We need a tracked firefighting robot with a water cannon, for works fire crews in warehouses, recycling yards and farm sheds. Today a man holds the nozzle while the stack may come down on him. He should drive it by radio from a safe distance. It brings its own hose along from the hydrant, paying it out and taking it in by itself. Reckon with 100 a year. It goes through a 900 mm clear doorway, and for our vans it stays under 1.1 m high, 1.3 m long and 220 kg with its hose full. It does 3 km/h, climbs 30 degree ramps, clears 80 mm of rubble and runs half an hour flat out. The crew must be able to change the battery in the yard.

The hydrants give 8 bar, sometimes 12. The hose is our usual 20 m of semi-rigid DN25, 33 mm outside, with a Storz 25-D coupling; follow EN 671-1 for the drum size. I want 2.4 L/s at 8 bar, 3 L/s at 12 and some 25 m of throw. The cannon aims 90 degrees to each side, and from straight up to straight down, with 1 kg of water and lamp at the nozzle. It keeps its aim when the power goes. Somebody will step on it, so allow 4,000 N straight down. The cannon and its pipe must empty themselves, since our sheds freeze. Everything gets sprayed. Anyone beside the robot must be able to stop it, and it stops if the radio drops out.

Parts and labour should stay under 14,000 euros each, with no more than 15,000 euros for tooling. We have lasers, brakes, welders, CNC lathes and mills and a paint line. Around us are foundries of every sort, forges, plastic and rubber moulders, extruders, gear cutters, spinners, tube benders, printing bureaus and board assemblers.

## Design

**What the fire ground asks**

1. **Loads.** At 220 kg, a 30 degree ramp pulls back with 220 × 9.81 × 0.5 = 1,080 N. At 3 L/s a 10 mm jet leaves at 38 m/s and recoils with 3 × 38 = 115 N; I design for 130 N.

**Twenty metres of hose through a 900 mm door**

2. **Reel on the deck.** The tracks are 902 mm long. A reel 476 mm across behind them would make 1,378 mm, over the limit. Upright on the deck, its rims reach 928 mm above the ground, under the 1.1 m.

3. **Three layers.** EN 671-1 asks for a 200 mm drum. Two layers would need about 24 turns, so 12 × 33.7 = 404 mm of drum, and the cabinet is only 425 mm wide inside, with stands, union and chain to fit. Three layers fit on 262 mm, and the discs stand 36 mm above the hose. A servo-driven roller guide lays the turns.

4. **Reel drive.** A 125 W gearmotor drives it by chain, 12 to 30 teeth, at 80 rpm. That winds 0.98 m/s on the first layer; the tracks run at 0.87 m/s, so they can't overspeed it. The tracks stop with three turns left.

**Climbing without going over backward**

5. **Drives.** The sprocket has 16 teeth of 32.5 mm pitch, so a pitch radius of 83 mm. The ramp needs 1,080 × 0.083 / 2 = 45 N m a side. A 750 W, 3,000 rpm motor on a 30:1 worm reducer gives 54 N m and 100 rpm, which is 3.1 km/h. Gearmotors in line with the axles, as long as this reducer and motor together (87 + 193 mm), would take 2 × 280 = 560 mm; there are 514 mm inside. So the motors lie fore and aft.

6. **Drive axle.** At 110 N m peak the track pulls 1,330 N, 33.5 mm outside the outer bearing's middle. The 25 mm C45 axle sees 29 MPa in bending and 36 MPa in torsion there.

7. **Stance.** The last road wheel reaches under the sprocket, which gives 570 mm of ground contact. I estimate tipping backward at 35 degrees.

8. **Weight low down.** The hull is folded 3 mm steel, its floor 113 mm up. The cabinet is 1.5 mm aluminium: over 1.1 m², steel would add about 9 kg at the top.

**Holding aim with the power off**

9. **Worm swivels.** The jet line crosses the tilt axis, so recoil doesn't turn the tilt. It passes 110 mm from the pan axis: 130 × 0.11 = 14 N m. A planetary drive could be pushed back by that, and would need a brake. A single-start worm on a wheel of 34 teeth, module 2, gives about 40 N m in pan and 35 N m in tilt. Tilt needs some 3 N m for nozzle, water and lamp, plus seal friction. Both axes share worm, wheel and bearings, which serves the price.

10. **Small running seal.** The spindles turn in 45 mm bearings, but seal on a 32 mm nose. At 12 bar the thrust is 965 N; sealed on 45 mm it would be 1,910 N.

11. **Looped pipe.** Loop and elbow are sand-cast A356, 64 mm outside. That leaves at least 10 mm of wall round the 44 mm spindle sockets, enough for M8 set screws. Die casting would break the tooling budget.

12. **The boot.** I don't leave the 4,000 N to the 4 mm deck: the battery frame props a 12 mm backing plate under the cannon. Its two legs see 47 MPa at their nut holes.

**Keeping water out of the electrics**

13. **Wet above, dry below.** Reel, union, link hose, valve and feed pipe all sit on the deck, so a leak falls outside the hull. The motor valve shuts without power, and an automatic drain then opens.

14. **Battery.** With everything running it draws 2,300 W; half an hour takes 1,150 Wh. I buy a 48 V, 30 Ah pack, 1,440 Wh, that slides out in front after two latches, a plug and four screws.

15. **Stopping.** Two stop buttons and a fail-safe radio receiver open two contactors in series. The drive brakes fall in and the valve shuts.

16. **Leads.** They pass the deck through glands, with slack for the pan range, and unplug through a hatch in the tail.

**Making 100 a year**

- Hull, deck, cabinet, stands: laser-cut, folded where needed; hull, deck and cabinet are welded and powder coated.
- Track frames: laser-cut 8 mm S355.
- Idler halves, loop, elbow: sand cast, then machined.
- Road wheels, axles, spindles, nozzle pieces, drain socket: turned.
- Swivel housings: milled from block, so no pattern to pay for.
- Worms: 16MnCr5, hardened and ground; wheels: hobbed bronze.
- Reel discs: spun stainless.
- Motor case, junction box, switch holders: sintered PA12, no mould.
- Gaskets: laser-cut paper and foam.
- Bought: tracks, motors, reducers, bearings, battery, electronics, cameras, hose, union, valve, guide axis. Only the control board for cannon and reel is our own, built by a board assembler.

**Assembly and service**

1. Weld and coat the hull.
2. Build drive cartridges and track frames on the bench; bolt them on, fit the sprockets, lay on the tracks with the idlers let back 40 mm, and tension.
3. Fit electronics, battery and front panel.
4. Build cannon, reel and water line on the deck and pressure-test them there.
5. Screw on the cabinet, set the deck on the hull, plug in through the hatch, close hatch and cabinet back, then fit the roller guide.
6. To renew a running seal, take off the casting on the spindle, the motor with its mount and the caps, then the worm's end screw; the worm unscrews toward its motor and the spindle lifts out.

**Check against the brief**

- Doorway 900 mm: met, 820 mm over the tracks.
- Height 1.1 m: met, 967 mm over the handle.
- Length 1.3 m: met, about 1,170 mm with the nozzle level and at its worst pan angle.
- Mass 220 kg: to be weighed. My first estimate was 160 kg dry; the pieces add up to about 183 kg, plus 10 kg of water.
- Rubble 80 mm: met, with 100 mm below the rubber floor drains. The road wheels' axle screws are countersunk, flush in their washers; hexagon heads would hang 59 mm up in a 6 mm strip beside each track.
- Speed 3 km/h: met at rated motor speed, 3.1 km/h.
- Ramp 30 degrees: missed for tipping; the pull is to be tested. The drives give 54 N m a side against 45, which leaves some 200 N for track friction and the hose's drag. For tipping, five degrees is a thin margin: 9.81 × (cos 30° × tan 35° − 0.5), about 1 m/s² uphill, uses it up. So the drive controller starts and slows at 0.5 m/s² at most. A stop while backing down drops the brakes in at once, though, so the last road wheel and sprocket must move back until neither start nor stop can tip it; how far has to be worked out, and longer tracks turn harder. The model that follows has neither this change nor the pan's thrust bearing named below, and each of them holds up its release.
- Half an hour: 37 minutes by calculation, to be tested.
- Battery change: met, with hand tools; the pack weighs 14 kg.
- Hose and drum: met, 20 m of DN25 with Storz 25-D on a 200 mm drum.
- 2.4 and 3 L/s, 25 m throw, 12 bar: to be tested.
- Aim: both axes turn 90 degrees each way; to be tested with the lamp fitted. The tip passes the pan motor by only about 4 mm; whether casting tolerances and bearing play use that up has to be worked out, and if so the motor must move. There are no hard stops; encoders and end switches guard the range.
- 1 kg at the nozzle: met, it takes 2.2 of the tilt's 35 N m.
- Holding aim: to be tested. The worm locks if friction exceeds 2/24 = 0.083, which vibration may undercut; if it does, both motors need brakes.
- 4,000 N: missed by calculation, and still to be tested. The battery frame's 47 MPa is far below S235's 235, but a boot off centre puts most of the load on one 3 mm leg, whose buckling has to be worked out. The thin pan bearings fall short: of a static rating of about 6 kN, so light a series may take at most a quarter, 1.5 kN, along the axis. The pan needs a thrust bearing for the full load; its size, and how far it raises the cannon, have to be worked out.
- Self-emptying: to be tested, and missed in part if the power goes before the nozzle points down. The feed pipe's floor lies 12.5 mm under its axis and the drain's bore reaches 13 mm under it, with 4 mm of air between drain and deck; a drain aimed at the axis, with the same 3 degree fall, would leave about 8 mm of water. The neck's floor lies 0.5 mm above the bore of its inlet nipple, so only a few drops stay in the thread. With the nozzle level or raised, 3 to 5 mm of water stays in tilt spindle, elbow and nozzle, behind the spindle's narrower nose. So when the driver signs off, the control board turns the nozzle straight down, and that water runs out at the tip. For a power cut, the tilt worm needs a hand drive that turns the nozzle down. The shut valve also holds water in its ball, the link hose and the reel; before frost the crew must blow them out with air from the hose's coupling, with the valve open.
- Spray: to be tested.
- Radio driving, hose winding and stops: provided, to be tested. One stop button is on the cabinet's right side and one on its back; reach from the left and the front isn't shown, and may take a third.
- Cost and tooling: not costed; parts and labour must be added up against 14,000 euros, and patterns and other tools against 15,000, before release. Folded sheet, sand castings, sintered cases, shared swivel parts and bought drives serve it.

design.py (build123d, millimetres) builds the pieces and their assembly, and ends with product, the parts list, where each made piece names the folder of its shop programs. Its other words: bodies: what moves as one, the first standing still; joins: how the copies of a body hold; joints: a tree, each at 0 in the pose drawn; stops: copies that meet at the end of a range; couples: gears, screws, belts and cables; rolls: how it runs on the floor; cables: drawn only; order: each copy with the way it comes from, and how far; show: about six seconds of the product at work; along: threaded on before the wire is fixed; yearly: how many are made in a year; spec: the ratings, loads, sizes and flows of such a product; drives: what moves each axis; tools: tool points with their payload. Part 1 of 5:

FILE: design.py
"""Tracked firefighting robot: welded hull on rubber tracks, worm-driven water monitor, hose reel in a cabinet."""

import math
from functools import cache

from build123d import *


SIDES = (-1, 1)
PITCH = {3: 0.5, 4: 0.7, 5: 0.8, 6: 1.0, 8: 1.25, 10: 1.5, 12: 1.75}
CLEAR = {3: 3.4, 4: 4.5, 5: 5.5, 6: 6.6, 8: 9.0, 10: 11.0}
CLINCH_HOLE = {4: 5.4, 5: 6.4, 6: 8.7}
FINE = 1.5  # pitch of glands, panel fittings and nozzle threads
G1, G1_PITCH = 33.25, 2.309  # ISO 228 G1
G34, G34_PITCH = 26.44, 1.814  # ISO 228 G3/4
G12, G12_PITCH = 20.95, 1.814  # ISO 228 G1/2
G14, G14_PITCH = 13.16, 1.337  # ISO 228 G1/4
SEAM = 0.15  # gap left for a weld
FOAM, FOAM_GAP = 2.4, 1.6  # a cover's gasket, and the washers or bosses in it that stop its squeeze
PAPER = 0.5  # a gasket between machined faces
WASHER_D = 12  # ISO 7089 M6
FLAT_DEPTH = 1.03  # of a shaft's flat, for a D bore
TIGHT = 0.005  # on the radius of a small journal that a bearing is pressed onto; more on large ones, and in aluminium seats

# Hull
SHEET = 3
HULL_X, FENDER_X = 260, 325
FLOOR_Z, CHIN_Z, HAUNCH_Z, FENDER_Z, RIM_Z = 113, 203, 343, 378, 407
FLOOR_TOP = FLOOR_Z + SHEET
NOSE_PLAN = [(155, -400), (185, -372), (218, -372), (FENDER_X, -322)]
TAIL_PLAN = [(240, 417), (FENDER_X, 345)]
CHIN_SETBACK, CHIN_X, CHIN_END_Y = 40, 250, -200
NOSE_Y, TAIL_Y = NOSE_PLAN[0][1], TAIL_PLAN[0][1]
PANEL_X, PANEL_TOP, PANEL_GAP, PANEL_T = 142, 369, 4, 2
PANEL_BACK = NOSE_Y + SHEET - FOAM_GAP
PANEL_WINDOW, RIB_X, PANEL_LIFT = (128, 213, 357), 120, 3.6  # half width, sill and head of the battery's way out
SLIT_Z, SLIT_H, SLIT_T, LENS_X = 389.5, 15, 2, 24
LATCHES, LATCH_L, LATCH_CAM = [(s * RIB_X, SLIT_Z) for s in SIDES], 14, (45, 16, 3)  # behind the slit's strip
SLIT_HOLES = [(LENS_X, SLIT_Z), *LATCHES]
OPENING = (250, -350, 385)  # half width, front and rear of the opening under the deck
BULKHEAD_Y, BULKHEAD_T, BULKHEAD_FLANGE = -12, 2, 33
BULKHEAD_WINDOWS = [(-180, 196, 100, 112), (180, 196, 100, 112), (-180, 330, 100, 110), (0, 165, 200, 64), (0, 290, 200, 80)]  # middle and size
CABLE_NOTCH = (20, 352, 120)  # middle, floor and width
TAIL_FITTINGS = {"isolator": (95, 362), "charge": (-95, 362)}
HATCH, HATCH_Z, HATCH_COVER = (280, 160), 225, (330, 210)  # in the tail, for the plugs and fuses
HATCH_SCREWS = [(i * (HATCH_COVER[0] / 2 - 12), HATCH_Z + k * (HATCH_COVER[1] / 2 - 12)) for i in (-1, 0, 1) for k in (-1, 0, 1) if i or k]
PANEL_THREAD = 22  # IEC 60947-5-1 fitting in a 22.5 hole
FLOOR_DRAINS, DRAIN_HOLE = [(60, -36), (0, 398)], 12  # one on each side of the bulkhead
TOW_Z, TOW_EYE, TOW_LAP, TOW_REACH, TOW_HOLE = 308, (60, 8), 60, 40, 30  # on the hull's sides, over the sprockets

# Deck
DECK_Z, DECK_T, GASKET, GASKET_SQUEEZE = 445, 4, 6, 2
DECK_UNDER = DECK_Z - DECK_T
DECK_PLAN = [(117, -447), (284, -374), (284, 345), (200, 460)]
PAN_AT = (0, -325)
DECK_POSTS = [(x, y) for y in (-424, 438) for x in (-70, 70)]
POST_D, POST_THREAD, POST_H = 16, 20, DECK_UNDER - RIM_Z - SHEET
BACKING, BACKING_SHIFT, BACKING_HOLE = (150, 148, 12), -11, 70
DECK_RIB = (30, 20)  # depth in the middle and at the ends
DECK_GLANDS = [(PAN_AT[0] + x, PAN_AT[1] + y) for x, y in ((36, 76), (-36, 76), (95, 100), (-92, 0))]  # trunk, camera, pan motor, pan switch: none lies under the lowered tip's circle
CABINET_GLANDS = [(-28, 3), (-70, 3), (-152, 3), (-187, 278), (-187, 303)]  # reel, valve, buzzer, hose guide, stop buttons
ANTENNA_AT, ANTENNA_D = (-145, -250), 144

# Tracks
TRACK_X, TRACK_W, CARCASS, TREAD = 340, 140, 13, 10
TRACK_T = CARCASS + TREAD
TRACK_PITCH, TRACK_PITCHES, CORD = 32.5, 63, 6.5  # the pitch holds at the steel cord, so far under the inner face
TREAD_ANGLE, GROOVE_W = 24, 16
LUG_W, LUG_H, LUG_ROOM = 24, 12, 28  # drive lugs
IDLER_R, ROLLER_R, SPROCKET_TEETH = 145, 45, 16
SPROCKET_R = SPROCKET_TEETH * TRACK_PITCH / math.tau - CORD
IDLER = (-300, IDLER_R + TRACK_T)
ROAD_WHEELS = [(y, ROLLER_R + TRACK_T) for y in (-85, 65, 270)]  # the last one reaches under the sprocket, and keeps the nose down at rest on a slope of 30 degrees; a sudden stop while backing down can still tip it
CARRIER = (100, IDLER[1] + IDLER_R - ROLLER_R)
SPROCKET = (335, 178)
STATIONS = [IDLER, *ROAD_WHEELS, CARRIER]
TRACK_WHEELS = [(*SPROCKET, SPROCKET_R), (*CARRIER, ROLLER_R), (*IDLER, IDLER_R), (*ROAD_WHEELS[-1], ROLLER_R)]
IDLER_W, WHEEL_W, WHEEL_BEARING = 100, 72, (25, 52, 15)  # 6205
BEARING_Z = WHEEL_W / 2 - 2  # from the track's middle to a bearing's outer face
WHEEL_BORE, SPACER_D, WASHER_T, AXLE_THREAD, AXLE_SINK = 46, 32, 8, 21, 22.5
IDLER_WALL, IDLER_FLANGE, IDLER_HUB, IDLER_BOLTS, IDLER_HOLES = 7, 112, 70, 92, (196, 62)
IDLER_PILOT = (38, 24)  # bore and length of the ring that centres the halves
FRAME_X, FRAME_T, AXLE_SPIGOT = 278, 8, 20
AXLE_ENDS = (0.5 - FRAME_T, TRACK_X - FRAME_X - FRAME_T + BEARING_Z - 0.5)
FRAME_BOLTS = [(-315, 230), (-195, 140), (-195, 230), (-35, 145), (-35, 245), (185, 145), (50, 268)]
FRAME_WINDOWS = [[(-140, 125), (-55, 108), (-55, 232), (-140, 224)], [(-15, 106), (165, 106), (165, 228), (-15, 228)], [(-292, 192), (-215, 192), (-215, 224), (-292, 218)],
                 [(190, 178), (270, 168), (270, 216), (190, 228)]]
TAKE_UP, LET_BACK = 15, 40  # the idler's travel; let back, it frees 80 of track, and lifting the lugs over all rims takes 75
SLIDE, SLIDE_AT, SLIDE_TAIL = (48, 34, 12), 6, 95
TENSION_Y, TENSION_X, TENSION_LUG, TENSION_SCREW = -150, FRAME_X + 1, (20, 36, 16), 90
BONDED_SEAL = (14, 8.7, 1)

# Drives
DRIVE_FLANGE, DRIVE_PILOT, DRIVE_BOLTS, DRIVE_BARREL = (104, FRAME_X - HULL_X), 70, 85, (68, 64)
DRIVE_SCREWS = [(SPROCKET[0] + i * DRIVE_BOLTS / math.sqrt(8), SPROCKET[1] + j * DRIVE_BOLTS / math.sqrt(8)) for i in SIDES for j in SIDES]
DRIVE_BEARINGS = (4, 39)  # from the hull's side
SPROCKET_RIM, RING_T, RING_BOLTS, RING_THREAD, SPROCKET_HOLES = 16, 6, 108, 14, (74, 22)
SPROCKET_FACE = TRACK_X - LUG_ROOM / 2 - HULL_X
REDUCER_W, REDUCER_FACES, REDUCER_OFFSET, REDUCER_REACH, REDUCER_RATIO = 92, 87, 50, 80, 30  # NMRV 050
REDUCER_X = HULL_X - SHEET - REDUCER_FACES / 2
MOTOR_FRAME, MOTOR_BOLTS, MOTOR_PILOT, MOTOR_SHAFT, MOTOR_L = 80, 90, 70, 19, 125
DRIVE_KEY = (8, 7, 32, 4)  # DIN 6885 A: width, height, length, depth in the shaft
DRIVE_KEYS_Z = (-35, SPROCKET_FACE + 22)

# Cabinet
CAB_SHEET, CAB_RADIUS = 1.5, 3
CAB_X, CAB_FRONT, CAB_BACK, CAB_TOP = 214, -110, 420, 935
ROOF_BREAK, ROOF_SLOPE = 230, 9  # the roof falls away toward the back
CAB_BACK_TOP = CAB_TOP - (CAB_BACK - ROOF_BREAK) * math.tan(math.radians(ROOF_SLOPE))
STILE = 12  # the front lies behind a fold of the sides and the roof
CAB_FLANGE, CLEAT = 32, (40, 28, 10)
CAB_SCREWS = [(y, DECK_Z + CLEAT[1] / 2) for y in (25, 330)]  # in each side
BACK_SCREWS = [(s * 196, z) for s in SIDES for z in (480, 675, 870)]
MOUTH, PIPE_NOTCH = (2 * (CAB_X - CAB_FLANGE), 130), (40, 44)  # open to the deck: for the hose in the back, with a finger's room beside the guide's arm, and for the feed pipe in the front
SIDE_STOP, BACK_STOP = (375, 855), (-150, 862)  # the two stop buttons, with their leads outside the reel's rims
BUZZER_AT = (-166, 903)
HANDLE_W, HANDLE_H, HANDLE_BAR, HANDLE_BEND, HANDLE_LEAN = 284, 52, (25, 5), 10, 15
HANDLE_ALONG, HANDLE_FOOT = 140, (30, 30, 22)
HANDLE_SCREWS, HANDLE_SCREW_Z, HANDLE_TAIL, FOOT_THREAD = 15, 13, 8, 15
HANDLE_RAIL = (56, 20)

# Reel; lengths along its axle count from the middle of the drum
REEL_X, REEL_Y, REEL_Z, REEL_R, DRUM_R, DRUM_W = 9, 178, 690, 238, 100, 262  # EN 671-1 asks for a drum of 200
DISC_T, DISC_HUB, DISC_FLAT, DISC_DISH, DISC_RIM = 1.5, (60, 76, 4), 132, 3, 9.5  # the hub is sunk into the drum, clear of the bearing's bolts
DRUM_GAP = (77, 112)
DRUM_ARC = 360 - DRUM_GAP[1] + DRUM_GAP[0]
REEL_AXLE, REEL_STUB, REEL_BORE, UNION_THREAD, AXLE_HALF, AXLE_END = 30, 20, 22.5, 16, 164, 188
STAND_X, STAND_Y, STAND_T, STAND_FOOT, STAND_NOSE, STAND_HOLE = 144, (-15, 330), 6, 44, -103, 72
LEFT_STAND, LEFT_STAND_T = (150, 61, 45, 26), 4  # width, depth of its wings, height over the axle, width of its feet
RIGHT_SCREWS = [(REEL_X + STAND_X + 32, y) for y in (5, 310)]
LEFT_SCREWS = [(REEL_X - STAND_X - x, REEL_Y + k * 60) for x in (21, 53) for k in SIDES]
FLANGE_BEARING, INSERT_ENDS = (113, 84, 5.2, 90.5), (-19.4, 10.6)  # SBPFL206: length, width, flanges' thickness, bolt centres
HOSE_D, HOSE_BORE, HOSE_LAYER, HOSE_LAYERS, HOSE_TURNS = 33, 25, 34, 3, 20  # the discs stand more than a layer over the coil
HOSE_CLIMB, GUIDE_WAIT = 0.24, 0.12  # in turns, at each disc
HOSE_R, HOSE_GRIP, HOSE_BALL, HOSE_STUB = DRUM_R + HOSE_D / 2 + 0.8, 36, 60, 120
GOOSE_R, GOOSE_TAIL, GOOSE_WALL, GOOSE_SOCKET = 38, 45, 1.5, 7
GOOSE_RISE = math.sqrt((HOSE_R - GOOSE_R) ** 2 + GOOSE_TAIL**2 - GOOSE_R**2)  # the tail ends tangent to the first layer
GOOSE_ANGLE = 90 + math.degrees(math.atan2(GOOSE_R, GOOSE_RISE) + math.atan2(GOOSE_TAIL, HOSE_R - GOOSE_R))
ANCHOR_D, ANCHOR_AT, ANCHOR_STUD, BARB = HOSE_D + 3, 30, 10, (27.5, 8)
GOOSE_AT = (ANCHOR_D - DRUM_W) / 2
COIL_TURNS = HOSE_TURNS + (270 - GOOSE_ANGLE) / 360
LAYER_TURNS = (COIL_TURNS + GUIDE_WAIT) / HOSE_LAYERS - GUIDE_WAIT
HOSE_PITCH = -2 * GOOSE_AT / LAYER_TURNS
CHAIN_PITCH, CHAIN_LINKS, CHAIN_TEETH, CHAIN_X = 12.7, 66, (30, 12), 172  # ISO 606 08B
CHAIN_CENTRES, CHAIN_ANGLE = 283.4, 213.5
REEL_MOTOR = (REEL_Y + CHAIN_CENTRES * math.cos(math.radians(CHAIN_ANGLE)), REEL_Z + CHAIN_CENTRES * math.sin(math.radians(CHAIN_ANGLE)))
REEL_MOTOR_D, REEL_MOTOR_BOLTS, REEL_MOTOR_L = 80, 70, 200
REEL_KEY, REEL_KEY_Z = (6, 6, 20, 3.5), (AXLE_HALF + AXLE_END) / 2
CHAIN_TAKE_UP, GUARD_DEPTH, GUARD_GAP, GUARD_POSTS = 6, 40, 4, [(100, 0), (190, 0)]

# Level-wind: a servo axis on the deck carries a roller guide along the drum, behind the cabinet
AXIS_Y, AXIS, AXIS_STROKE, AXIS_FEET = 377, (360, 50, 20), 232, (200, 63)
CARRIAGE, CARRIAGE_SCREWS, ARM_T = (64, 50, 30), (48, 34), 6
GUIDE_Y, GUIDE, GUIDE_FOOT, GUIDE_SCREWS = 455, (116, 24), (CARRIAGE[0], 56, 4), (48, 45)
GUIDE_ROLLER, GUIDE_GAP, GUIDE_PIN = 32, 40, 10
GUIDE_Z = DECK_Z + CARRIAGE[2] + ARM_T + GUIDE[0] / 2
AXIS_SCREWS = [(REEL_X + i * AXIS_FEET[0] / 2, AXIS_Y + j * AXIS_FEET[1] / 2) for i in SIDES for j in SIDES]

# Water: union, link hose, valve, feed pipe and drain all lie above the deck
UNION_FACE, UNION_X, UNION_DROP, MALE_L = -AXLE_HALF - 6, -193, 40, 14
PIPE_D, PIPE_WALL, PIPE_Z, PRESS_SOCKET, PRESS_STOP = 28, 1.5, DECK_Z + 24, 23, 10
FITTING_R, FITTING_LEG, FERRULE, FERRULE_GRIP, LINK_BEND = 28, 22, (38, 32), 26, 110  # the elbows' bend, and their straight behind the nut
VALVE_Y, VALVE_HALF, VALVE_FEET, FOOT_T = -62, 42, 62, 6
VALVE_X = -FITTING_R - FITTING_LEG - VALVE_HALF
VALVE_SCREWS = [(VALVE_X, VALVE_Y + k * VALVE_FEET / 2) for k in SIDES]
PORT_Y, PORT_THREAD, PORT_NIPPLE, PORT_BORE = 33, 15, 35, 20  # the neck's inlet, from the pan axis
PIPE_ENDS = (PAN_AT[1] + PORT_Y + PORT_NIPPLE + PRESS_STOP, VALVE_Y - FITTING_R)
DRAIN_Y, DRAIN_DIP, DRAIN_SOCKET, DRAIN_THREAD = -165, 3, (18, 25), 11
DRAIN_DROP, DRAIN_BORE, DRAIN_END = 9, 8, 27  # so far under the pipe's axis, the bore reaches the pipe's floor
DECK_NUTS = [*LEFT_SCREWS, *RIGHT_SCREWS, *AXIS_SCREWS, *VALVE_SCREWS]

# Monitor
PAN_Z, TILT_Z = 533, 716
PAN_POSE, TILT_POSE = -20, -60
FOOT_PLATE, FOOT_BOLTS = (140, 125, 6), (110, 95)
FOOT_NOTCH = (50, 42)  # for the inlet's nut
NECK_Z = DECK_Z + FOOT_PLATE[2]
NECK_FLANGE, NECK_WAIST, NECK_BOLTS, NECK_ANGLES, COUNTERSINK = (76, 6), 46, 61, (30, 150, 210, 270, 330), 13.6
NECK_BORE, NECK_FLOOR, NECK_BOSS, NECK_BLEND = 30, 8.5, 36, 25  # the floor lies just above the nipple's bore, and so drains into it
PIPE_OD, CORE_D, BEAD = 64, 32, (0.6, 2.5)  # the core leaves 2 and more of stock in every socket
RISER_R, LOOP_R, LOOP_X, ELBOW_R, JET_X, TILT_X = 46, 48, 50, 46, -110, 29
LOOP_BOSSES = [(LOOP_X + LOOP_R * math.cos(math.radians(a)), TILT_Z - LOOP_R + LOOP_R * math.sin(math.radians(a))) for a in (-15, 15)]
BRACKET_Y, SEAM_ANGLES = 36, (-80, 0)
COLLAR_D, COLLAR_L, BOSS_D, BOSS_R = 72, 19, 18, 42  # the heads of two white screws end the bosses
LAMP_LUG = (-136, 35, 28)  # along the tilt axis, along the jet, height
ELBOW_END, NOZZLE_D, NOZZLE_L, CONE_L, TIP_NUT, TIP_L = 54, 72, 54, 11, (30, 9), 106
NOZZLE_THREAD, CONE_THREAD, THREAD_L, JET_D, TIP_D = 48, 40, 15, 10, (20, 14.5)
BREAKER_AT, BREAKER_SEAT, BREAKER_HOLE, BREAKER_TRAVEL = 31, 8.5, 9, 6

# Both swivels, along z from the middle of the worm wheel toward the outlet
MODULE, WHEEL_TEETH, WHEEL_FACE, WORM_D, BACKLASH = 2, 34, 16, 24, 0.15
THROAT_R, THROAT = WORM_D / 2 + 1.5 * MODULE, 0.9  # the hob cuts across the face, and is then plunged so much deeper
WORM_LEAD = math.pi * MODULE
LEAD_ANGLE = math.degrees(math.atan(MODULE / WORM_D))
WORM_X = (MODULE * WHEEL_TEETH + WORM_D) / 2
WORM_THREAD, WORM_SHOULDER, WORM_FLAT, WORM_END, WORM_BLOCK, WORM_BOLTS = 16, 24, 52, 67, (38, 96), 27
WORM_TOP, WORM_RING, WORM_CAP_ROOM = WORM_X + 22, 25, 6
WORM_WASHER, WORM_SCREW_DEPTH = (15, 5.3, 1.2), 11  # ISO 7093 M5
WORM_BEARING, SWIVEL_BEARING = (10, 30, 9), (45, 58, 7)  # 7200 B, face to face, and 6809
HUB_Z, HOUSING_TOP, CHAMBER_D, CAP_T, WORM_CAP_T = 13, 18, 76, 6, 4
SEAT_Z, END_FLOAT = HUB_Z + SWIVEL_BEARING[2], 0.2
SEAL_D, SEAL_L, DOG_AT, DOG_R, DOG_POCKET = 50, 20, 9, 19, 8.5
LIP_SEAL = (58, SEAL_D, 4)
NOSE_D, NOSE_BORE, WATERWAY, WATERWAY_FROM = 32, 26, 32, 10  # sealed on 32, the water's thrust is 640 N at 8 bar and 970 N at 12
BUSH_L, BUSH_GROOVE, WEEP_D, WEEP_Z, WEEP_TURN = 11, (37, 4.5, 8.5), 3, -28, 60
BUSH_Z = -SEAT_Z - SEAL_L - 1
SOCKET_D, SOCKET_L, SOCKET_SEAL, SOCKET_STEP = 44, 27, 42, 15.5
INLET_FLANGE, INLET_BOLTS, CAP_BOLTS = (80, 10), 67.5, 86
SWIVEL_KEY, WHEEL_SEAT = (6, 6, 22, 3.5), SWIVEL_BEARING[0] + 0.1
PAN_BACK, PAN_OUT, PAN_RING, PAN_BODY = -46, 27, (104, -6), 86
TILT_BACK, TILT_OUT, TILT_BOX, BARREL = -25, 72, (86, 96, 20), (75, 52)
TILT_ROUND, PEDESTAL = 3, (24, 6)
PAN_EARS, EAR_D, EAR_Z = (170, 270), 16, -40
PAN_WORM_TURN, PAN_CAP_D, TILT_CAP_BLANK = 52, 98, 116
BELL_D, BELL_L, BELL_BORE = 56, 44, 46
GEARHEAD_PILOT, GEARHEAD_BOLTS, MOTOR_RING_T = 25, 35, 12
PAN_MOTOR_D, PAN_MOTOR_L, END_CAP_L = 68, 106, 20
PLUG_AT, PLUG_THREAD = (-12, -3), 16
TILT_HEAD, TILT_CAN = (44, 36), (42, 43, 135)  # gearbox width and depth; can diameter, drop and end
CASE_ROWS = [(67, 690, 747), (112, 688, 746), (140, 694, 744), (164, 711, 740)]  # along the tilt axis, bottom, top
CASE_Y = (BRACKET_Y + SHEET, 96)
CASE_SCREWS, BOX_SCREWS = [(78, 724), (104, 706)], [(100, 602), (88, 620)]
BOX_AT, BOX, BOX_ROOM, LID_T = (118, 57, 590), (96, 36, 42), (78, 24, 31), 4
LOCK_NUT_FLATS, LOCK_NUT_T = {12: 15, 16: 19}, 3
LID_GLANDS, LID_SCREWS = [(x, 3) for x in (8, 31)], [(s * 44.5, 2) for s in SIDES]
TAPPING_PILOT, LID_BOSS = 2.2, 6
CAMERA_AT, CAMERA_FOOT_H, CAMERA_SCREWS = -1, 12, 30
PAN_HOLDER_TURN, PAN_HOLDER_SCREWS = 180 - PAN_WORM_TURN, [(PAN_RING[0] / 2, 6), (PAN_BODY / 2, -30)]
TILT_HOLDER_SCREWS, TILT_SWITCH_X, HOLDER_T, SWITCH_L = [(-22, -17), (-22, -1)], -50, 10, 36
RISER_SCREW, ELBOW_SCREW, SWITCH_GAP = 16, 25, 1
NIPPLE_AT = 40

# Electrics
BATTERY, BATTERY_Y, BATTERY_Z = (216, 320, 135), -335, PANEL_WINDOW[1] + 1  # y is the back of its ears
BATTERY_EARS, BATTERY_PLAY, BAY_T, BAY_WALL, BAY_FRAME = (252, 105), 1, 2, 28, (264, 362)
BAY_FOOT, BAY_HOLE = 160, 28  # the frame's feet reach out to the chin's welds; the front camera and its lead pass through its head
BATTERY_SCREWS = [(s * 118.5, BATTERY_Z + z) for s in SIDES for z in (35, 100)]
BATTERY_PLUG, BATTERY_PLUG_AT, BATTERY_PLUG_IN = (36, 24, 42), (60, 25), 12
STRAP_W, STRAP_Y, PAD_L, PAD_X = 30, -45, 40, 75
STRAP_Z = BATTERY_Z + BATTERY[2] + GASKET - GASKET_SQUEEZE
TRAY, TRAY_Y, TRAY_LIFT = (314, 386), 190, 20
TRAY_Z = FLOOR_Z + TRAY_LIFT + SHEET
TRAY_POSTS = [(s * x, TRAY_Y + k * 184) for s in SIDES for k, x in zip(SIDES, (147, 80))]  # the rear pair leaves the reducers room to slide off their axles
EAR = 10  # each unit on the tray has a foot that stands out by this much at both ends
UNITS = {  # middles on the tray, size, rows of screws, sockets on top; what the deck's leads plug into, and the fuses, lie toward the hatch
    "Computer": ([(-58, 187)], (170, 130, 58), (-45, 45), [(70, -54), (40, -54), (70, 54), (-60, 54), (45, 54), (20, 54), (-5, 54), (-30, 54)]),
    "Drive controller": ([(-48, 66)], (190, 100, 42), (-35, 35), [(85, 39), (85, -39), (30, 39), (-85, 39), (62, 39), (-85, -39), (55, -39)]),
    "Precharge unit": ([(110, 50)], (70, 50, 30), (0,), [(24, 14), (-24, 14), (0, -14), (-24, -14)]),
    "Contactor": ([(110, 168), (110, 112)], (56, 48, 66), (0,), [(19, 15), (19, -1), (-19, -15), (-19, 1), (0, -15), (0, 15)]),
    "Stop receiver": ([(98, 224)], (90, 50, 36), (0,), [(34, 14), (-34, 14), (-34, -14), (34, -14), (-12, 14)]),
    "Inertial unit": ([(105, 276)], (46, 40, 24), (0,), [(-10, 0)]),
    "Fuse box": ([(88, 330)], (112, 60, 40), (0,), [(x, y) for y in (-20, 20) for x in (-44, -22, 0, 22, 44)]),
    "Converter": ([], (70, 130, 45), (-40, 40), [(0, 48), (-20, 24)]),
}
CONVERTER_AT = (185, 335)  # on the back of the bulkhead
FUSES, FUSE_CAP = 5, (14, 8)
SOCKET_H = 8
BOARD, BOARD_AT, BOARD_HOLES, BOARD_LIFT, PLUG_H = (156, 100, 1.6), (-70, 314), (146, 90), 10, 9
BOARD_PORTS = {"guide": (-62, -16), "turret": (-40, -43), "pan switch": (4, -43), "pan": (46, -43), "link": (-56, 43), "buzzer": (-32, 43), "valve": (-14, 43), "reel": (28, 43), "supply": (60, 43)}


# Ways of drawing that many pieces share

BOTTOM = (Align.CENTER, Align.CENTER, Align.MIN)
TOP = (Align.CENTER, Align.CENTER, Align.MAX)


def polar(r, degrees):
    return r * math.cos(math.radians(degrees)), r * math.sin(math.radians(degrees))


def circle_of(d, count, start=0):
    return [polar(d / 2, start + 360 * k / count) for k in range(count)]


def corners(w, h):
    return [(i * w / 2, j * h / 2) for i in SIDES for j in SIDES]


def both_sides(half):
    return [*half, *((-p[0], *p[1:]) for p in reversed(half))]


def level(z, up=1):
    return Plane((0, 0, z), x_dir=(1, 0, 0), z_dir=(0, 0, up))


def wall_y(y):
    """Looks toward -y, with x and z as its own two axes."""
    return Plane.XZ.offset(-y)


def half_section(*points):
    """The face that is revolved about z, from (r, z) corners; a third number chamfers that corner."""
    outline = []
    for before, (r, z, *cut), after in zip(points[-1:] + points, points, points[1:] + points[:1]):
        here = Vector(r, 0, z)
        outline += [here + (Vector(p[0], 0, p[1]) - here).normalized() * cut[0] for p in (before, after)] if cut else [here]
    return Face(Wire.make_polygon(outline))


def rounded(points, radius):
    with BuildSketch() as shape:
        Polygon(*points, align=None)
        if shape.face().normal_at().Z < 0:
            add(-shape.face(), mode=Mode.REPLACE)
        fillet(shape.vertices(), radius)
    return shape.sketch


def holes(plane, spots, d, depth):
    with Locations(plane), Locations(*spots):
        Cylinder(d / 2, depth, align=TOP, mode=Mode.SUBTRACT)


def tapped(plane, spots, d, depth):
    """Blind threads, with the tap drill three pitches deeper."""
    holes(plane, spots, d, depth)
    holes(plane, spots, round(d - PITCH[d] + 0.01, 1), depth + 3 * PITCH[d])


def key_seat(r, z, key):
    """A seat for a DIN 6885 A key, on the +x side of a shaft."""
    with BuildSketch(Plane.YZ.offset(r - key[3])) as seat, Locations((0, z)):
        SlotOverall(key[2], key[0], rotation=90)
    extrude(seat.sketch, key[1], mode=Mode.SUBTRACT)


def keyway_top(r, key):
    return r - key[3] + key[1] + 0.3


def keyway(r, key):
    Box(keyway_top(r, key), key[0], 400, align=(Align.MIN, Align.CENTER, Align.CENTER), mode=Mode.SUBTRACT)


def d_hole(d, z0, z1):
    """A bore with a flat 1 deep on its +x side."""
    with BuildSketch(level(z0)) as bore:
        Circle(d / 2)
        with Locations((d - 1, 0)):
            Rectangle(d, d, mode=Mode.SUBTRACT)
    extrude(bore.sketch, z1 - z0, mode=Mode.SUBTRACT)


def flat(d, z0, z1):
    with Locations((d - FLAT_DEPTH, 0, z0)):
        Box(d, d, z1 - z0, align=BOTTOM, mode=Mode.SUBTRACT)


def edges_of(facet):
    return list(zip(facet, facet[1:] + facet[:1]))


def normal_of(facet):
    return sum((Vector(a).cross(Vector(b)) for a, b in edges_of(facet)), Vector()).normalized()


def fold(facets, out, t=SHEET, r=None, skin=()):
    """Adds a bent sheet, given by the flat facets of the face that looks toward out on the first one. Each facet is bent from the
    first earlier one that shares an edge with it. Other shared edges, also with the facets of skin, are set back for a weld."""
    r, facets, bends, solids = r or t, [list(f) for f in facets], [], []
    everything = [set(f) for f in (*skin, *facets)]
    if normal_of(facets[0]).dot(Vector(out)) < 0:
        facets[0].reverse()
    for k, facet in enumerate(facets[1:], 1):
        parent, (a, b) = next((j, e) for j in range(k) for e in edges_of(facets[j]) if set(e) in map(set, edges_of(facet)))
        if (a, b) in edges_of(facet):
            facet.reverse()
        bends.append((parent, k, a, b))

    def corner(facet, a, b):
        """The angle to the facet beyond this edge, positive if the corner is convex, and whether that facet runs through."""
        for other in map(list, (*skin, *facets)):
            for c, d in edges_of(other):
                if {c, d} == {a, b} and set(other) != set(facet):
                    onward, inward = (Vector(b) - Vector(a)).cross(normal_of(facet)), normal_of(other).cross(Vector(d) - Vector(c))
                    angle = math.copysign(math.radians(onward.get_angle(inward)), -inward.dot(normal_of(facet)))
                    return angle, everything.index(set(other)) < everything.index(set(facet))
        return None, False

    def setback(k, a, b):
        angle, beaten = corner(facets[k], a, b)
        if angle is None:
            return 0
        if any(k in bend[:2] and {a, b} == set(bend[2:]) for bend in bends):
            return (r + t * (angle > 0)) * math.tan(abs(angle) / 2)
        if angle < math.pi / 4:
            return t * math.tan(max(angle, 0) / 2) + SEAM
        return t * max(math.sin(angle), math.tan(angle / 2)) + SEAM if beaten else SEAM

    spans = {}
    for k, facet in enumerate(facets):
        normal, sides, starts, ends = normal_of(facet), edges_of(facet), [], []
        ways, backs = [(Vector(b) - Vector(a)).normalized() for a, b in sides], [setback(k, *e) for e in sides]
        for i, (a, _) in enumerate(sides):
            end, start = (Vector(a) + normal.cross(ways[j]) * backs[j] for j in (i - 1, i))
            if ways[i - 1].get_angle(ways[i]) > (1 if abs(backs[i - 1] - backs[i]) < 0.1 else 15):
                end = start = end + ways[i - 1] * ((start - end).cross(ways[i]).dot(normal) / ways[i - 1].cross(ways[i]).dot(normal))
            ends.append(end)
            starts.append(start)
        folded = [any(k in bend[:2] and set(e) == set(bend[2:]) for bend in bends) for e in sides]
        reliefs = [t * (ways[i - 1].get_angle(ways[i]) <= 15) + t / 4 * (folded[i - 1] and folded[i]) for i in range(len(sides))]
        spans.update({(k, *e): (starts[i] + ways[i] * reliefs[i], ends[j] - ways[i] * reliefs[j]) for i, e in enumerate(sides) for j in [(i + 1) % len(sides)]})
        outline = [p for end, start in zip(ends, starts) for p in ([end, start] if (end - start).length > 1e-4 else [start])]
        solids.append(Solid.extrude(Face(Wire.make_polygon(outline)), -normal * t))
    for parent, child, a, b in bends:
        normal, way, (angle, _) = normal_of(facets[parent]), (Vector(b) - Vector(a)).normalized(), corner(facets[parent], a, b)
        (p, q), (v, u) = spans[parent, a, b], spans[child, b, a]
        p, q = p + way * max((u - p).dot(way), 0), q + way * min((v - q).dot(way), 0)
        axis = Axis(p - normal * (r + t), way) if angle > 0 else Axis(p + normal * r, -way)
        solids.append(Solid.revolve(Face(Wire.make_polygon([p, q, q - normal * t, p - normal * t])), math.degrees(abs(angle)), axis))
    add(solids[0].fuse(*solids[1:], tol=1e-5).solids())


def strip(lower, upper):
    """The facets between two outlines."""
    return [[a, b, d, c] for a, b, c, d in zip(lower, lower[1:], upper, upper[1:])]


def raised(plan, z):
    return [(x, y, z) for x, y in plan]


def mirrored(facets):
    return [[(-x, y, z) for x, y, z in facet] for facet in facets]


def belt_runs(wheels):
    """For each (x, y, r) of a belt that runs anticlockwise: the angles at which it meets and leaves that wheel, and the free run after it."""
    leave, runs = [], []
    for (x0, y0, r0), (x1, y1, r1) in edges_of(wheels):
        apart = math.hypot(x1 - x0, y1 - y0)
        leave.append(math.degrees(math.atan2(y1 - y0, x1 - x0) - math.acos((r0 - r1) / apart)))
        runs.append(math.sqrt(apart**2 - (r0 - r1) ** 2))
    return [(leave[k - 1], leave[k - 1] + (leave[k] - leave[k - 1]) % 360, runs[k]) for k in range(len(wheels))]


def belt_face(wheels, grow=0):
    rims = [[Vector(x, y) + Vector(polar(r + grow, a)) for a in (meet, (meet + leave) / 2, leave)] for (x, y, r), (meet, leave, _) in zip(wheels, belt_runs(wheels))]
    return Face(Wire([e for here, onward in edges_of(rims) for e in (Edge.make_three_point_arc(*here), Edge.make_line(here[2], onward[0]))]))


def belt_places(wheels, count, phase=0.0):
    """Evenly spaced places along a belt with x outward, the first on the +x side of the first wheel."""
    runs = belt_runs(wheels)
    arcs = [math.radians(leave - meet) * r for (_, _, r), (meet, leave, _) in zip(wheels, runs)]
    length, places = sum(arcs) + sum(run for _, _, run in runs), []
    for k in range(count):
        s = (math.radians(-runs[0][0] % 360) * wheels[0][2] + (k + phase) * length / count) % length
        for (x, y, r), (meet, _, run), arc in zip(wheels, runs, arcs):
            if 0 <= s < arc + run:
                places.append(Pos(x, y) * Rot(Z=meet + math.degrees(min(s, arc) / r)) * Pos(r, max(s - arc, 0)))
            s -= arc + run
    return places


def line_of(start, heading, *moves):
    """A centre line of straights (a length) and bends (radius, degrees, axis)."""
    here, heading, edges = Vector(start), Vector(heading), []
    for move in moves:
        if isinstance(move, tuple):
            radius, angle, axis = move
            centre = here + Vector(axis).cross(heading).normalized() * radius
            turn = lambda v, a: v.rotate(Axis((0, 0, 0), axis), a)
            edges.append(Edge.make_three_point_arc(*(centre + turn(here - centre, a) for a in (0, angle / 2, angle))))
            here, heading = centre + turn(here - centre, angle), turn(heading, angle)
        else:
            edges.append(Edge.make_line(here, here := here + heading * move))
    return Wire(edges)


def pipe(path, d, bore=0, mode=Mode.ADD):
    with BuildSketch(Plane(path @ 0, z_dir=path % 0)) as ring:
        Circle(d / 2)
        if bore:
            Circle(bore / 2, mode=Mode.SUBTRACT)
    sweep(ring.sketch, path, mode=mode)


# Hull: one faceted skin, shared out among four welded sheets


def on_line(a, b, x):
    return x, a[1] + (b[1] - a[1]) * (x - a[0]) / (b[0] - a[0])


NOSE_SIDE, TAIL_SIDE = on_line(*NOSE_PLAN[-2:], HULL_X), on_line(*TAIL_PLAN, HULL_X)


def chin_plan():
    """The nose's outline, set back square to each facet."""
    plan = [Vector(0, NOSE_Y), *map(Vector, NOSE_PLAN)]
    inward = [Vector(0, 0, 1).cross(b - a).normalized() for a, b in zip(plan, plan[1:])]
    points = [tuple(p + (m + n) * (CHIN_SETBACK / (1 + m.dot(n))))[:2] for p, m, n in zip(plan[1:], inward, inward[1:])]
    return [*points, on_line(points[-1], tuple(Vector(points[-1]) + plan[-1] - plan[-2]), CHIN_X)]


@cache
def hull_facets():
    chin, knee = raised(chin_plan(), FLOOR_Z), raised([*NOSE_PLAN[:-1], NOSE_SIDE], CHIN_Z)
    brow, chin_end, heel = raised(NOSE_PLAN, RIM_Z), (HULL_X, CHIN_END_Y, FLOOR_Z), raised([TAIL_SIDE, TAIL_PLAN[0]], FLOOR_Z)
    front, rear = ([(*side, HAUNCH_Z), (*tip, FENDER_Z), (*tip, RIM_Z)] for side, tip in ((NOSE_SIDE, NOSE_PLAN[-1]), (TAIL_SIDE, TAIL_PLAN[-1])))
    crest = (*TAIL_PLAN[0], RIM_Z)
    halves = {
        "nose": (both_sides([knee[0], brow[0]]), [*strip(knee[:3], brow[:3]), [*knee[2:], *front, brow[2]]]),
        "tail": (both_sides([heel[1], crest]), [[heel[1], heel[0], *rear, crest]]),
        "chin": (both_sides([chin[0], knee[0]]), [*strip(chin, knee), [chin[-1], chin_end, knee[-1]]]),
        "tub": (both_sides([*chin, chin_end, *heel]), [[chin_end, heel[0], rear[0], front[0], knee[-1]], *strip(front, rear)]),
    }
    return {name: [middle, *side, *mirrored(side)] for name, (middle, side) in halves.items()}


def hull_sheet(name, out):
    fold(hull_facets()[name], out, skin=[facet for facets in hull_facets().values() for facet in facets])


def make_tub():
    with BuildPart() as tub:
        hull_sheet("tub", (0, 0, -1))
        for side in SIDES:
            wall = Plane.YZ.offset(side * (HULL_X - SHEET / 2) + SHEET / 2)
            holes(wall, FRAME_BOLTS, CLEAR[8], SHEET)
            holes(wall, [SPROCKET], DRIVE_PILOT + 0.3, SHEET)
            holes(wall, DRIVE_SCREWS, CLEAR[8], SHEET)
        holes(level(FLOOR_TOP), TRAY_POSTS, 8.7, SHEET)
        holes(level(FLOOR_TOP), FLOOR_DRAINS, DRAIN_HOLE, SHEET)
    return tub.part


def make_tow_eye():
    """Welded all round on the hull's side; y = 0 is that side's rear corner. The robot is dragged or lashed by the two of them."""
    wide, t = TOW_EYE
    with BuildPart() as eye:
        with BuildSketch(), Locations((0, (TOW_REACH - TOW_LAP + wide / 2) / 2)):
            SlotOverall(TOW_LAP + TOW_REACH + wide / 2, wide, rotation=90)
        extrude(amount=t)
        holes(level(t), [(0, TOW_REACH)], TOW_HOLE, t)
    return eye.part


def make_nose():
    with BuildPart() as nose:
        hull_sheet("nose", (0, -1, 0))
        with BuildSketch(wall_y(NOSE_Y)):
            with Locations((0, CHIN_Z)):
                RectangleRounded(2 * PANEL_X, 2 * (PANEL_TOP - CHIN_Z), 7)
            with Locations((0, SLIT_Z)):
                RectangleRounded(2 * PANEL_X, SLIT_H, 3)
        extrude(amount=-SHEET, mode=Mode.SUBTRACT)
    return nose.part


def make_chin():
    with BuildPart() as chin:
        hull_sheet("chin", (0, -1, 0))
    return chin.part


def make_tail():
    with BuildPart() as tail:
        hull_sheet("tail", (0, 1, 0))
        inside = wall_y(TAIL_Y - SHEET)
        holes(inside, TAIL_FITTINGS.values(), PANEL_THREAD + 0.5, SHEET)
        holes(inside, HATCH_SCREWS, CLINCH_HOLE[6], SHEET)
        extrude(inside * hatch_outline(HATCH), -SHEET, mode=Mode.SUBTRACT)
    return tail.part


def hatch_outline(size):
    with BuildSketch() as outline, Locations((0, HATCH_Z)):
        RectangleRounded(*size, 12)
    return outline.sketch


def make_hatch_cover():
    with BuildPart() as cover:
        extrude(hatch_outline(HATCH_COVER), SHEET)
        holes(level(SHEET), HATCH_SCREWS, CLEAR[6], SHEET)
    return cover.part


def make_hatch_gasket():
    """Has a hole for a washer at each screw."""
    with BuildPart() as gasket:
        extrude(hatch_outline(HATCH_COVER), FOAM)
        extrude(hatch_outline(HATCH), FOAM, mode=Mode.SUBTRACT)
        holes(level(FOAM), HATCH_SCREWS, WASHER_D + 0.5, FOAM)
    return gasket.part


def make_top_frame():
    """Forms the tops of the fenders, and closes the deck's overhang from below."""
    half, front, rear = OPENING
    with BuildPart() as frame:
        with BuildSketch():
            Polygon(*both_sides([NOSE_PLAN[2], NOSE_PLAN[3], *TAIL_PLAN[::-1]]), align=None)
            Polygon(*both_sides(DECK_PLAN), align=None)
            with Locations((0, (front + rear) / 2)):
                RectangleRounded(2 * half, rear - front, 40, mode=Mode.SUBTRACT)
        extrude(amount=SHEET)
        holes(level(SHEET), DECK_POSTS, CLEAR[6], SHEET)
    return frame.part


def make_bulkhead():
    """Ties the sides together, props the deck and carries the converter. The deck's leads drop into one notch, and a nut of the valve into the other."""
    x, tongue, top, y = HULL_X - SHEET - SEAM, OPENING[0] - 4, DECK_UNDER, BULKHEAD_Y
    half = [(x - 8, y, FLOOR_TOP), (x, y, FLOOR_TOP + 8), (x, y, RIM_Z), (tongue, y, RIM_Z), (tongue, y, top)]
    with BuildPart() as bulkhead:
        fold([both_sides(half), both_sides([half[-1], (tongue, y - BULKHEAD_FLANGE, top)])], (0, 1, 0), BULKHEAD_T)
        with BuildSketch(wall_y(y)):
            for middle, floor, wide in (CABLE_NOTCH, (VALVE_X, top - 20, 30)):
                with Locations((middle, top)):
                    RectangleRounded(wide, 2 * (top - floor), 10)
            for *middle, wide, high in BULKHEAD_WINDOWS:
                with Locations(tuple(middle)):
                    RectangleRounded(wide, high, 20)
        extrude(amount=BULKHEAD_FLANGE, mode=Mode.SUBTRACT)
        holes(wall_y(y - BULKHEAD_T), CONVERTER_SCREWS, CLINCH_HOLE[4], BULKHEAD_T)
    return bulkhead.part


def panel_outline():
    low, high = CHIN_Z + 1.5, PANEL_TOP - PANEL_GAP
    with BuildSketch() as outline, Locations((0, (low + high) / 2)):
        RectangleRounded(2 * (PANEL_X - PANEL_GAP), high - low, 3)
    return outline.sketch


def panel_window():
    """The shoulders in its lower corners guide the panel's ribs onto the sill."""
    (half, sill, head), seat = PANEL_WINDOW, RIB_X + SHEET / 2 + 0.5
    with BuildSketch() as window:
        Polygon(*both_sides([(seat, sill), (seat, sill + 5), (half, sill + 12), (half, head)]), align=None)
        fillet(window.vertices().group_by(Axis.Y)[-1], 4)
    return window.sketch


def make_panel_frame():
    """Welded behind the nose's window and slit."""
    low, high = CHIN_Z + 2, RIM_Z - 3
    with BuildPart() as frame:
        with BuildSketch(), Locations((0, (low + high) / 2)):
            RectangleRounded(2 * PANEL_X + 16, high - low, 4)
        extrude(amount=SHEET)
        extrude(panel_window(), SHEET, mode=Mode.SUBTRACT)
        holes(level(SHEET), SLIT_HOLES, 12, SHEET)
    return frame.part


def make_front_panel():
    with BuildPart() as panel:
        extrude(panel_outline(), PANEL_T)
    return panel.part


def make_panel_rib():
    """Welded behind the panel. Its foot hooks over the frame's sill, and a latch's cam turns into the notch in its head.
    With both latches turned by a key through the slit, the panel lifts off and the battery slides out."""
    _, sill, head = PANEL_WINDOW
    frame, keeper, top = NOSE_Y + 2 * SHEET, NOSE_Y + SHEET + LATCH_L + LATCH_CAM[2], head - PANEL_LIFT - 0.4
    edge, toe, floor = frame + 8, sill - PANEL_LIFT + 0.2, SLIT_Z - LATCH_CAM[0] - 0.5
    with BuildPart() as rib:
        with BuildSketch():
            Polygon((PANEL_BACK, sill), (frame, sill), (frame, toe + 1.5), (frame + 1, toe), (edge, toe), (edge, floor - 24), (keeper + 8, floor - 8), (keeper + 8, top),
                    (keeper + 1, top), (keeper, top - 3), (keeper, floor), (edge, floor), (edge, top), (PANEL_BACK, top), align=None)
        extrude(amount=SHEET)
    return rib.part


def make_panel_gasket():
    with BuildPart() as gasket:
        extrude(panel_outline(), FOAM)
        extrude(panel_window(), FOAM, mode=Mode.SUBTRACT)
    return gasket.part


def make_slit_strip():
    """A dark strip in the slit, with holes for the camera's lens and the latches' key."""
    with BuildPart() as filler:
        with BuildSketch():
            RectangleRounded(2 * PANEL_X - 1, SLIT_H - 1, 3)
        extrude(amount=SLIT_T)
        holes(level(SLIT_T), [(x, 0) for x, _ in SLIT_HOLES], 9, SLIT_T)
    return filler.part


def make_deck():
    top, hem = (raised(both_sides(DECK_PLAN), z) for z in (DECK_Z, RIM_Z + SHEET + GASKET - GASKET_SQUEEZE))
    face = level(DECK_Z)
    with BuildPart() as deck:
        fold([top, *strip(top + top[:1], hem + hem[:1])], (0, 0, 1), DECK_T)
        holes(face, [Vector(PAN_AT) + Vector(p) for p in corners(*FOOT_BOLTS)], CLEAR[8], DECK_T)
        holes(face, [*DECK_GLANDS, ANTENNA_AT], 16.5, DECK_T)
        holes(face, CABINET_GLANDS, 12.5, DECK_T)
        holes(face, DECK_NUTS, CLINCH_HOLE[6], DECK_T)
    return deck.part


def make_deck_rib():
    """Welded across the deck from hem to hem, under a wing of the left reel stand; y = 0 is the deck's underside."""
    x, (middle, end) = DECK_PLAN[1][0] - DECK_T - SEAM, DECK_RIB
    with BuildPart() as rib:
        with BuildSketch():
            Polygon(*both_sides([(x - 60, -middle), (x, -end), (x, -DECK_T - 2), (x - DECK_T - 2, 0)]), align=None)
        extrude(amount=DECK_T)
    return rib.part


def make_deck_gasket():
    with BuildPart() as gasket:
        with BuildSketch():
            Polygon(*both_sides(DECK_PLAN), align=None)
            add(offset(Face(Wire.make_polygon(both_sides(DECK_PLAN))), -10, kind=Kind.INTERSECTION, mode=Mode.PRIVATE), mode=Mode.SUBTRACT)
        extrude(amount=GASKET)
    return gasket.part


def make_deck_post():
    with BuildPart() as post:
        revolve(half_section((0, 0), (POST_D / 2, 0, 0.5), (POST_D / 2, POST_H, 0.5), (0, POST_H)), Axis.Z)
        tapped(level(0, -1), [(0, 0)], 6, POST_THREAD)
    return post.part


def make_backing_plate():
    """Welded under the deck; takes the monitor's bolts."""
    t = BACKING[2]
    with BuildPart() as plate:
        with BuildSketch(), Locations((0, BACKING_SHIFT)):
            RectangleRounded(*BACKING[:2], 15)
        extrude(amount=t)
        holes(level(t), [(0, 0)], BACKING_HOLE, t)
        holes(level(t), corners(*FOOT_BOLTS), 8, t)
    return plate.part


def make_cleat():
    """Welded on the deck; the cabinet is screwed to it from outside."""
    with BuildPart() as cleat:
        with BuildSketch():
            RectangleRounded(*CLEAT[:2], 3)
        extrude(amount=CLEAT[2])
        holes(level(CLEAT[2]), [(0, 0)], 6, CLEAT[2])
    return cleat.part


BAY_X = BATTERY[0] / 2 + BATTERY_PLAY


def make_battery_frame():
    """Stands on the floor behind the front panel, and props the monitor's backing plate. The battery slides through it, and is screwed to it by its ears."""
    wide, shoulder = BAY_FRAME
    half = [(BAY_FOOT, FLOOR_TOP), (wide / 2, BATTERY_Z), (wide / 2, shoulder), (BACKING[0] / 2, DECK_UNDER - BACKING[2])]
    with BuildPart() as frame:
        with BuildSketch():
            add(rounded(both_sides(half), 4))
            with Locations((0, BATTERY_Z)):
                RectangleRounded(2 * BAY_X, BATTERY[2] + 2 * BATTERY_PLAY, 3, align=(Align.CENTER, Align.MIN), mode=Mode.SUBTRACT)
            with Locations((0, FLOOR_TOP)):
                RectangleRounded(2 * BAY_X - 20, 2 * (BATTERY_Z - FLOOR_TOP - 22), 20, mode=Mode.SUBTRACT)
        extrude(amount=SHEET)
        holes(level(SHEET), BATTERY_SCREWS, CLINCH_HOLE[6], SHEET)
        holes(level(SHEET), [(LENS_X, SLIT_Z)], BAY_HOLE, SHEET)
    return frame.part


def make_battery_tray():
    """A channel from the battery frame to the bulkhead, level with the panel's sill; z = 0 is its underside."""
    x, front, rear = BAY_X + BAY_T, BATTERY_Y + SHEET + SEAM, BULKHEAD_Y - BULKHEAD_T - SEAM
    wall = [(x, front, 0), (x, rear, 0), (x, rear, BAY_WALL), (x, front, BAY_WALL)]
    with BuildPart() as tray:
        fold([both_sides(wall[:2]), wall, *mirrored([wall])], (0, 0, -1), BAY_T)
        with BuildSketch(), Locations((0, (front + rear) / 2)), GridLocations(0, 150, 1, 2):
            RectangleRounded(160, 125, 30)
        extrude(amount=BAY_T, mode=Mode.SUBTRACT)
    return tray.part


def make_battery_strap():
    """Welded over the tray's far end; its pads hold the battery down there."""
    x = BAY_X + 2 * BAY_T
    front, rear = ([(x, k * STRAP_W / 2, z) for z in (STRAP_Z + BAY_T, BATTERY_Z + 8)] for k in SIDES)
    with BuildPart() as strap:
        fold([both_sides([front[0], rear[0]]), *strip(front, rear), *mirrored(strip(front, rear))], (0, 0, 1), BAY_T)
    return strap.part


def make_strap_pad():
    with BuildPart() as pad:
        Box(PAD_L, STRAP_W, GASKET, align=BOTTOM)
    return pad.part


def unit_screws(name):
    _, size, rows, _ = UNITS[name]
    return [(s * (size[0] + EAR) / 2, y) for s in SIDES for y in rows]


UNIT_SCREWS = [(x + dx, y + dy) for name, (middles, *_) in UNITS.items() for x, y in middles for dx, dy in unit_screws(name)]
CONVERTER_SCREWS = [(CONVERTER_AT[0] + dx, CONVERTER_AT[1] + dz) for dx, dz in unit_screws("Converter")]
BOARD_POSTS = [(BOARD_AT[0] + x, BOARD_AT[1] + y) for x, y in corners(*BOARD_HOLES)]

def make_electronics_tray():
    with BuildPart() as tray:
        with BuildSketch(), Locations((0, TRAY_Y)):
            RectangleRounded(*TRAY, 8)
        extrude(amount=SHEET)
        holes(level(SHEET), TRAY_POSTS, CLEAR[6], SHEET)
        holes(level(SHEET), UNIT_SCREWS, CLINCH_HOLE[4], SHEET)
        holes(level(SHEET), BOARD_POSTS, 4.2, SHEET)
    return tray.part


def make_monitor_board():
    with BuildPart() as board:
        Box(*BOARD, align=BOTTOM)
        holes(level(BOARD[2]), corners(*BOARD_HOLES), 3.2, BOARD[2])
    return board.part


# Running gear; z of each round piece points outward


def make_track_frame():
    """Carries every wheel of a side, and the outer face of the drive housing's flange. The tension screw lies in the idler's slot."""
    rims = [(IDLER[0] - TAKE_UP, IDLER[1] - 4, 36), (*ROAD_WHEELS[0], 28), (*ROAD_WHEELS[-1], 28), (*SPROCKET, DRIVE_FLANGE[0] / 2 + 4), (*CARRIER, 26), (*FRAME_BOLTS[0], 18)]
    with BuildPart() as frame:
        with BuildSketch():
            add(belt_face(rims))
            with Locations(((IDLER[0] - TAKE_UP + TENSION_Y) / 2, IDLER[1])):
                SlotCenterToCenter(TENSION_Y - IDLER[0] + TAKE_UP, AXLE_SPIGOT + 0.3, mode=Mode.SUBTRACT)
            with Locations((TENSION_Y, IDLER[1])):
                Rectangle(TENSION_LUG[0] + 2 * SEAM, TENSION_LUG[1] + 2 * SEAM, mode=Mode.SUBTRACT)
                RectangleRounded(2 * (TENSION_SCREW + TENSION_LUG[0]), AXLE_SPIGOT + 0.3, 4, mode=Mode.SUBTRACT)  # room to start the screw
            for window in FRAME_WINDOWS:
                add(rounded(window, 12), mode=Mode.SUBTRACT)
        extrude(amount=FRAME_T)
        holes(level(FRAME_T), STATIONS[1:], AXLE_SPIGOT + 0.3, FRAME_T)
        holes(level(FRAME_T), FRAME_BOLTS, 8, FRAME_T)
        holes(level(FRAME_T), [SPROCKET], DRIVE_BARREL[0] + 0.4, FRAME_T)
        holes(level(FRAME_T), DRIVE_SCREWS, CLEAR[8], FRAME_T)
    return frame.part


def bush(outer, bore, length, cut=0.5):
    with BuildPart() as ring:
        revolve(half_section((bore / 2, 0, cut), (outer / 2, 0, cut), (outer / 2, length, cut), (bore / 2, length, cut)), Axis.Z)
    return ring.part


def make_frame_spacer():
    return bush(28, CLEAR[8], FRAME_X - HULL_X)


def make_idler_washer():
    return bush(SPACER_D + 1, CLEAR[10], WASHER_T)


def make_end_washer():
    """Countersunk, so that no screw's head stands out beside the track, low over the rubble."""
    outer, bore, sink = (SPACER_D + 1) / 2, CLEAR[10] / 2, AXLE_SINK / 2
    with BuildPart() as washer:
        revolve(half_section((bore, 0, 0.5), (outer, 0, 0.5), (outer, WASHER_T, 0.5), (sink, WASHER_T), (bore, WASHER_T + bore - sink)), Axis.Z)
    return washer.part


def make_wheel_spacer():
    return bush(SPACER_D, WHEEL_BEARING[0] + 0.3, 2 * (BEARING_Z - WHEEL_BEARING[2]))


def make_drive_spacer():
    return bush(SPACER_D, WHEEL_BEARING[0] + 0.3, DRIVE_BEARINGS[1] - DRIVE_BEARINGS[0] - WHEEL_BEARING[2])


def make_seal_sleeve():
    return bush(SPACER_D, WHEEL_BEARING[0] + 0.1, SPROCKET_FACE - DRIVE_BEARINGS[1] - WHEEL_BEARING[2])


def axle_section():
    """z = 0 is the frame's outer face. The end stops short, so that the washer clamps the bearings."""
    r, spigot, (back, end) = WHEEL_BEARING[0] / 2, AXLE_SPIGOT / 2, AXLE_ENDS
    shoulder = TRACK_X - FRAME_X - FRAME_T - BEARING_Z
    return half_section((0, back), (spigot, back, 0.7), (spigot, 0), (20, 0), (20, 3.5, 0.5), (SPACER_D / 2, 3.5), (SPACER_D / 2, shoulder), (r, shoulder), (r, end, 1), (0, end))


def make_wheel_axle():
    with BuildPart() as axle:
        revolve(axle_section(), Axis.Z)
        for z, up in zip(AXLE_ENDS, SIDES):
            tapped(level(z, up), [(0, 0)], 10, AXLE_THREAD)
    return axle.part


def make_idler_axle():
    """One bolt passes through it from outside, and clamps it on the frame against the slide."""
    back, end = AXLE_ENDS
    with BuildPart() as axle:
        revolve(axle_section(), Axis.Z)
        holes(level(end), [(0, 0)], CLEAR[10], end - back)
    return axle.part


def make_road_wheel():
    seat, floor, groove, half = WHEEL_BEARING[1] / 2 - 2.5 * TIGHT, BEARING_Z - WHEEL_BEARING[2], ROLLER_R - LUG_H - 2, WHEEL_W / 2
    side = [(groove, LUG_ROOM / 2), (ROLLER_R, LUG_ROOM / 2), (ROLLER_R, half, 2), (seat, half, 1), (seat, floor), (WHEEL_BORE / 2, floor)]
    with BuildPart() as wheel:
        revolve(half_section(*side, *((r, -z, *cut) for r, z, *cut in reversed(side))), Axis.Z)
    return wheel.part


def idler_dish(stock=0):
    """The outside of an idler half, from the bolting face round the rim to the hub's end, with stock on the faces that are turned."""
    web, half, lean = LUG_ROOM / 2, IDLER_W / 2, 1 * bool(stock)
    dish = web + IDLER_WALL
    return [(IDLER_FLANGE / 2 - 3, -stock), (IDLER_FLANGE / 2, web, 3), (IDLER_R + stock + lean, web), (IDLER_R + stock, half + stock), (IDLER_R - IDLER_WALL + 1, half + stock),
            (IDLER_R - IDLER_WALL, dish, 4), (IDLER_HUB / 2 + 1, dish, 3), (IDLER_HUB / 2, WHEEL_W / 2 + stock)]


def idler_windows():
    for x, y in circle_of(IDLER_HOLES[0], 6, 30):
        with Locations((x, y, LUG_ROOM / 2)):
            Cone(IDLER_HOLES[1] / 2, IDLER_HOLES[1] / 2 + 0.5, IDLER_WALL, align=BOTTOM, mode=Mode.SUBTRACT)


def make_idler_half():
    seat, floor = WHEEL_BEARING[1] / 2 - 2.5 * TIGHT, BEARING_Z - WHEEL_BEARING[2]
    with BuildPart() as half:
        revolve(half_section((WHEEL_BORE / 2, 0, 0.5), *idler_dish(), (seat, WHEEL_W / 2, 1), (seat, floor), (WHEEL_BORE / 2, floor)), Axis.Z)
        idler_windows()
        holes(level(LUG_ROOM / 2 + IDLER_WALL), circle_of(IDLER_BOLTS, 4), CLEAR[6], WHEEL_W)
    return half.part


def make_idler_pilot():
    """Pressed into the bores of both halves, which are cut together with their bearing seats."""
    return bush(WHEEL_BORE + 10 * TIGHT, *IDLER_PILOT)


def slide_outlines():
    """The plate behind the frame, and its tongue in the slot."""
    (long, wide, _), half = SLIDE, AXLE_SPIGOT / 2
    return [rounded([(x0, -y), (x1, -y), (x1, y), (x0, y)], 2) for x0, x1, y in ((SLIDE_AT - long / 2, SLIDE_AT + long / 2, wide / 2), (half + 0.2, SLIDE_TAIL, half - 0.1))]


def make_idler_slide():
    """The nut of the idler's axle; z = 0 is the frame's inner face, and the tension screw pushes on the end of its tongue."""
    plate, tongue = slide_outlines()
    with BuildPart() as slide:
        extrude(plate, -SLIDE[2])
        extrude(tongue, FRAME_T - 0.5)
        holes(level(0), [(0, 0)], 10, SLIDE[2])
    return slide.part


def make_tension_lug():
    """Welded across the frame's slot, behind the idler's rim; the tension screw runs along x."""
    with BuildPart() as lug:
        Box(*TENSION_LUG)
        holes(Plane.YZ.offset(TENSION_LUG[0] / 2), [(0, 0)], 10, TENSION_LUG[0])
    return lug.part


def make_drive_gasket():
    with BuildPart() as gasket:
        Cylinder(DRIVE_FLANGE[0] / 2, PAPER, align=BOTTOM)
        holes(level(PAPER), [(0, 0)], DRIVE_PILOT, PAPER)
        holes(level(PAPER), circle_of(DRIVE_BOLTS, 4, 45), CLEAR[8], PAPER)
    return gasket.part


def make_drive_housing():
    """z = 0 is the hull's side. Its bolts clamp track frame, flange, gasket and hull to the reducer, on which the axle centres it."""
    seat, (inner, outer), (flange, thick), (barrel, end) = WHEEL_BEARING[1] / 2 - 2 * TIGHT, DRIVE_BEARINGS, DRIVE_FLANGE, DRIVE_BARREL
    with BuildPart() as housing:
        revolve(half_section((seat, PAPER, 1), (flange / 2, PAPER, 0.5), (flange / 2, thick, 1), (barrel / 2, thick), (barrel / 2, end, 1), (seat, end, 1),
                             (seat, outer), (WHEEL_BORE / 2, outer), (WHEEL_BORE / 2, inner + WHEEL_BEARING[2]), (seat, inner + WHEEL_BEARING[2])), Axis.Z)
        holes(level(thick), circle_of(DRIVE_BOLTS, 4, 45), CLEAR[8], thick)
    return housing.part


def make_drive_axle():
    r, back, end, collar = WHEEL_BEARING[0] / 2, -70, SPROCKET_FACE + LUG_ROOM + SPROCKET_RIM - 0.5, DRIVE_BEARINGS[0]
    with BuildPart() as axle:
        revolve(half_section((0, back), (r - 0.02, back, 1), (r - 0.02, 0), (SPACER_D / 2, 0), (SPACER_D / 2, collar), (r, collar), (r, end, 1), (0, end)), Axis.Z)
        for z in DRIVE_KEYS_Z:
            key_seat(r, z, DRIVE_KEY)
        tapped(level(end), [(0, 0)], 10, AXLE_THREAD)
    return axle.part
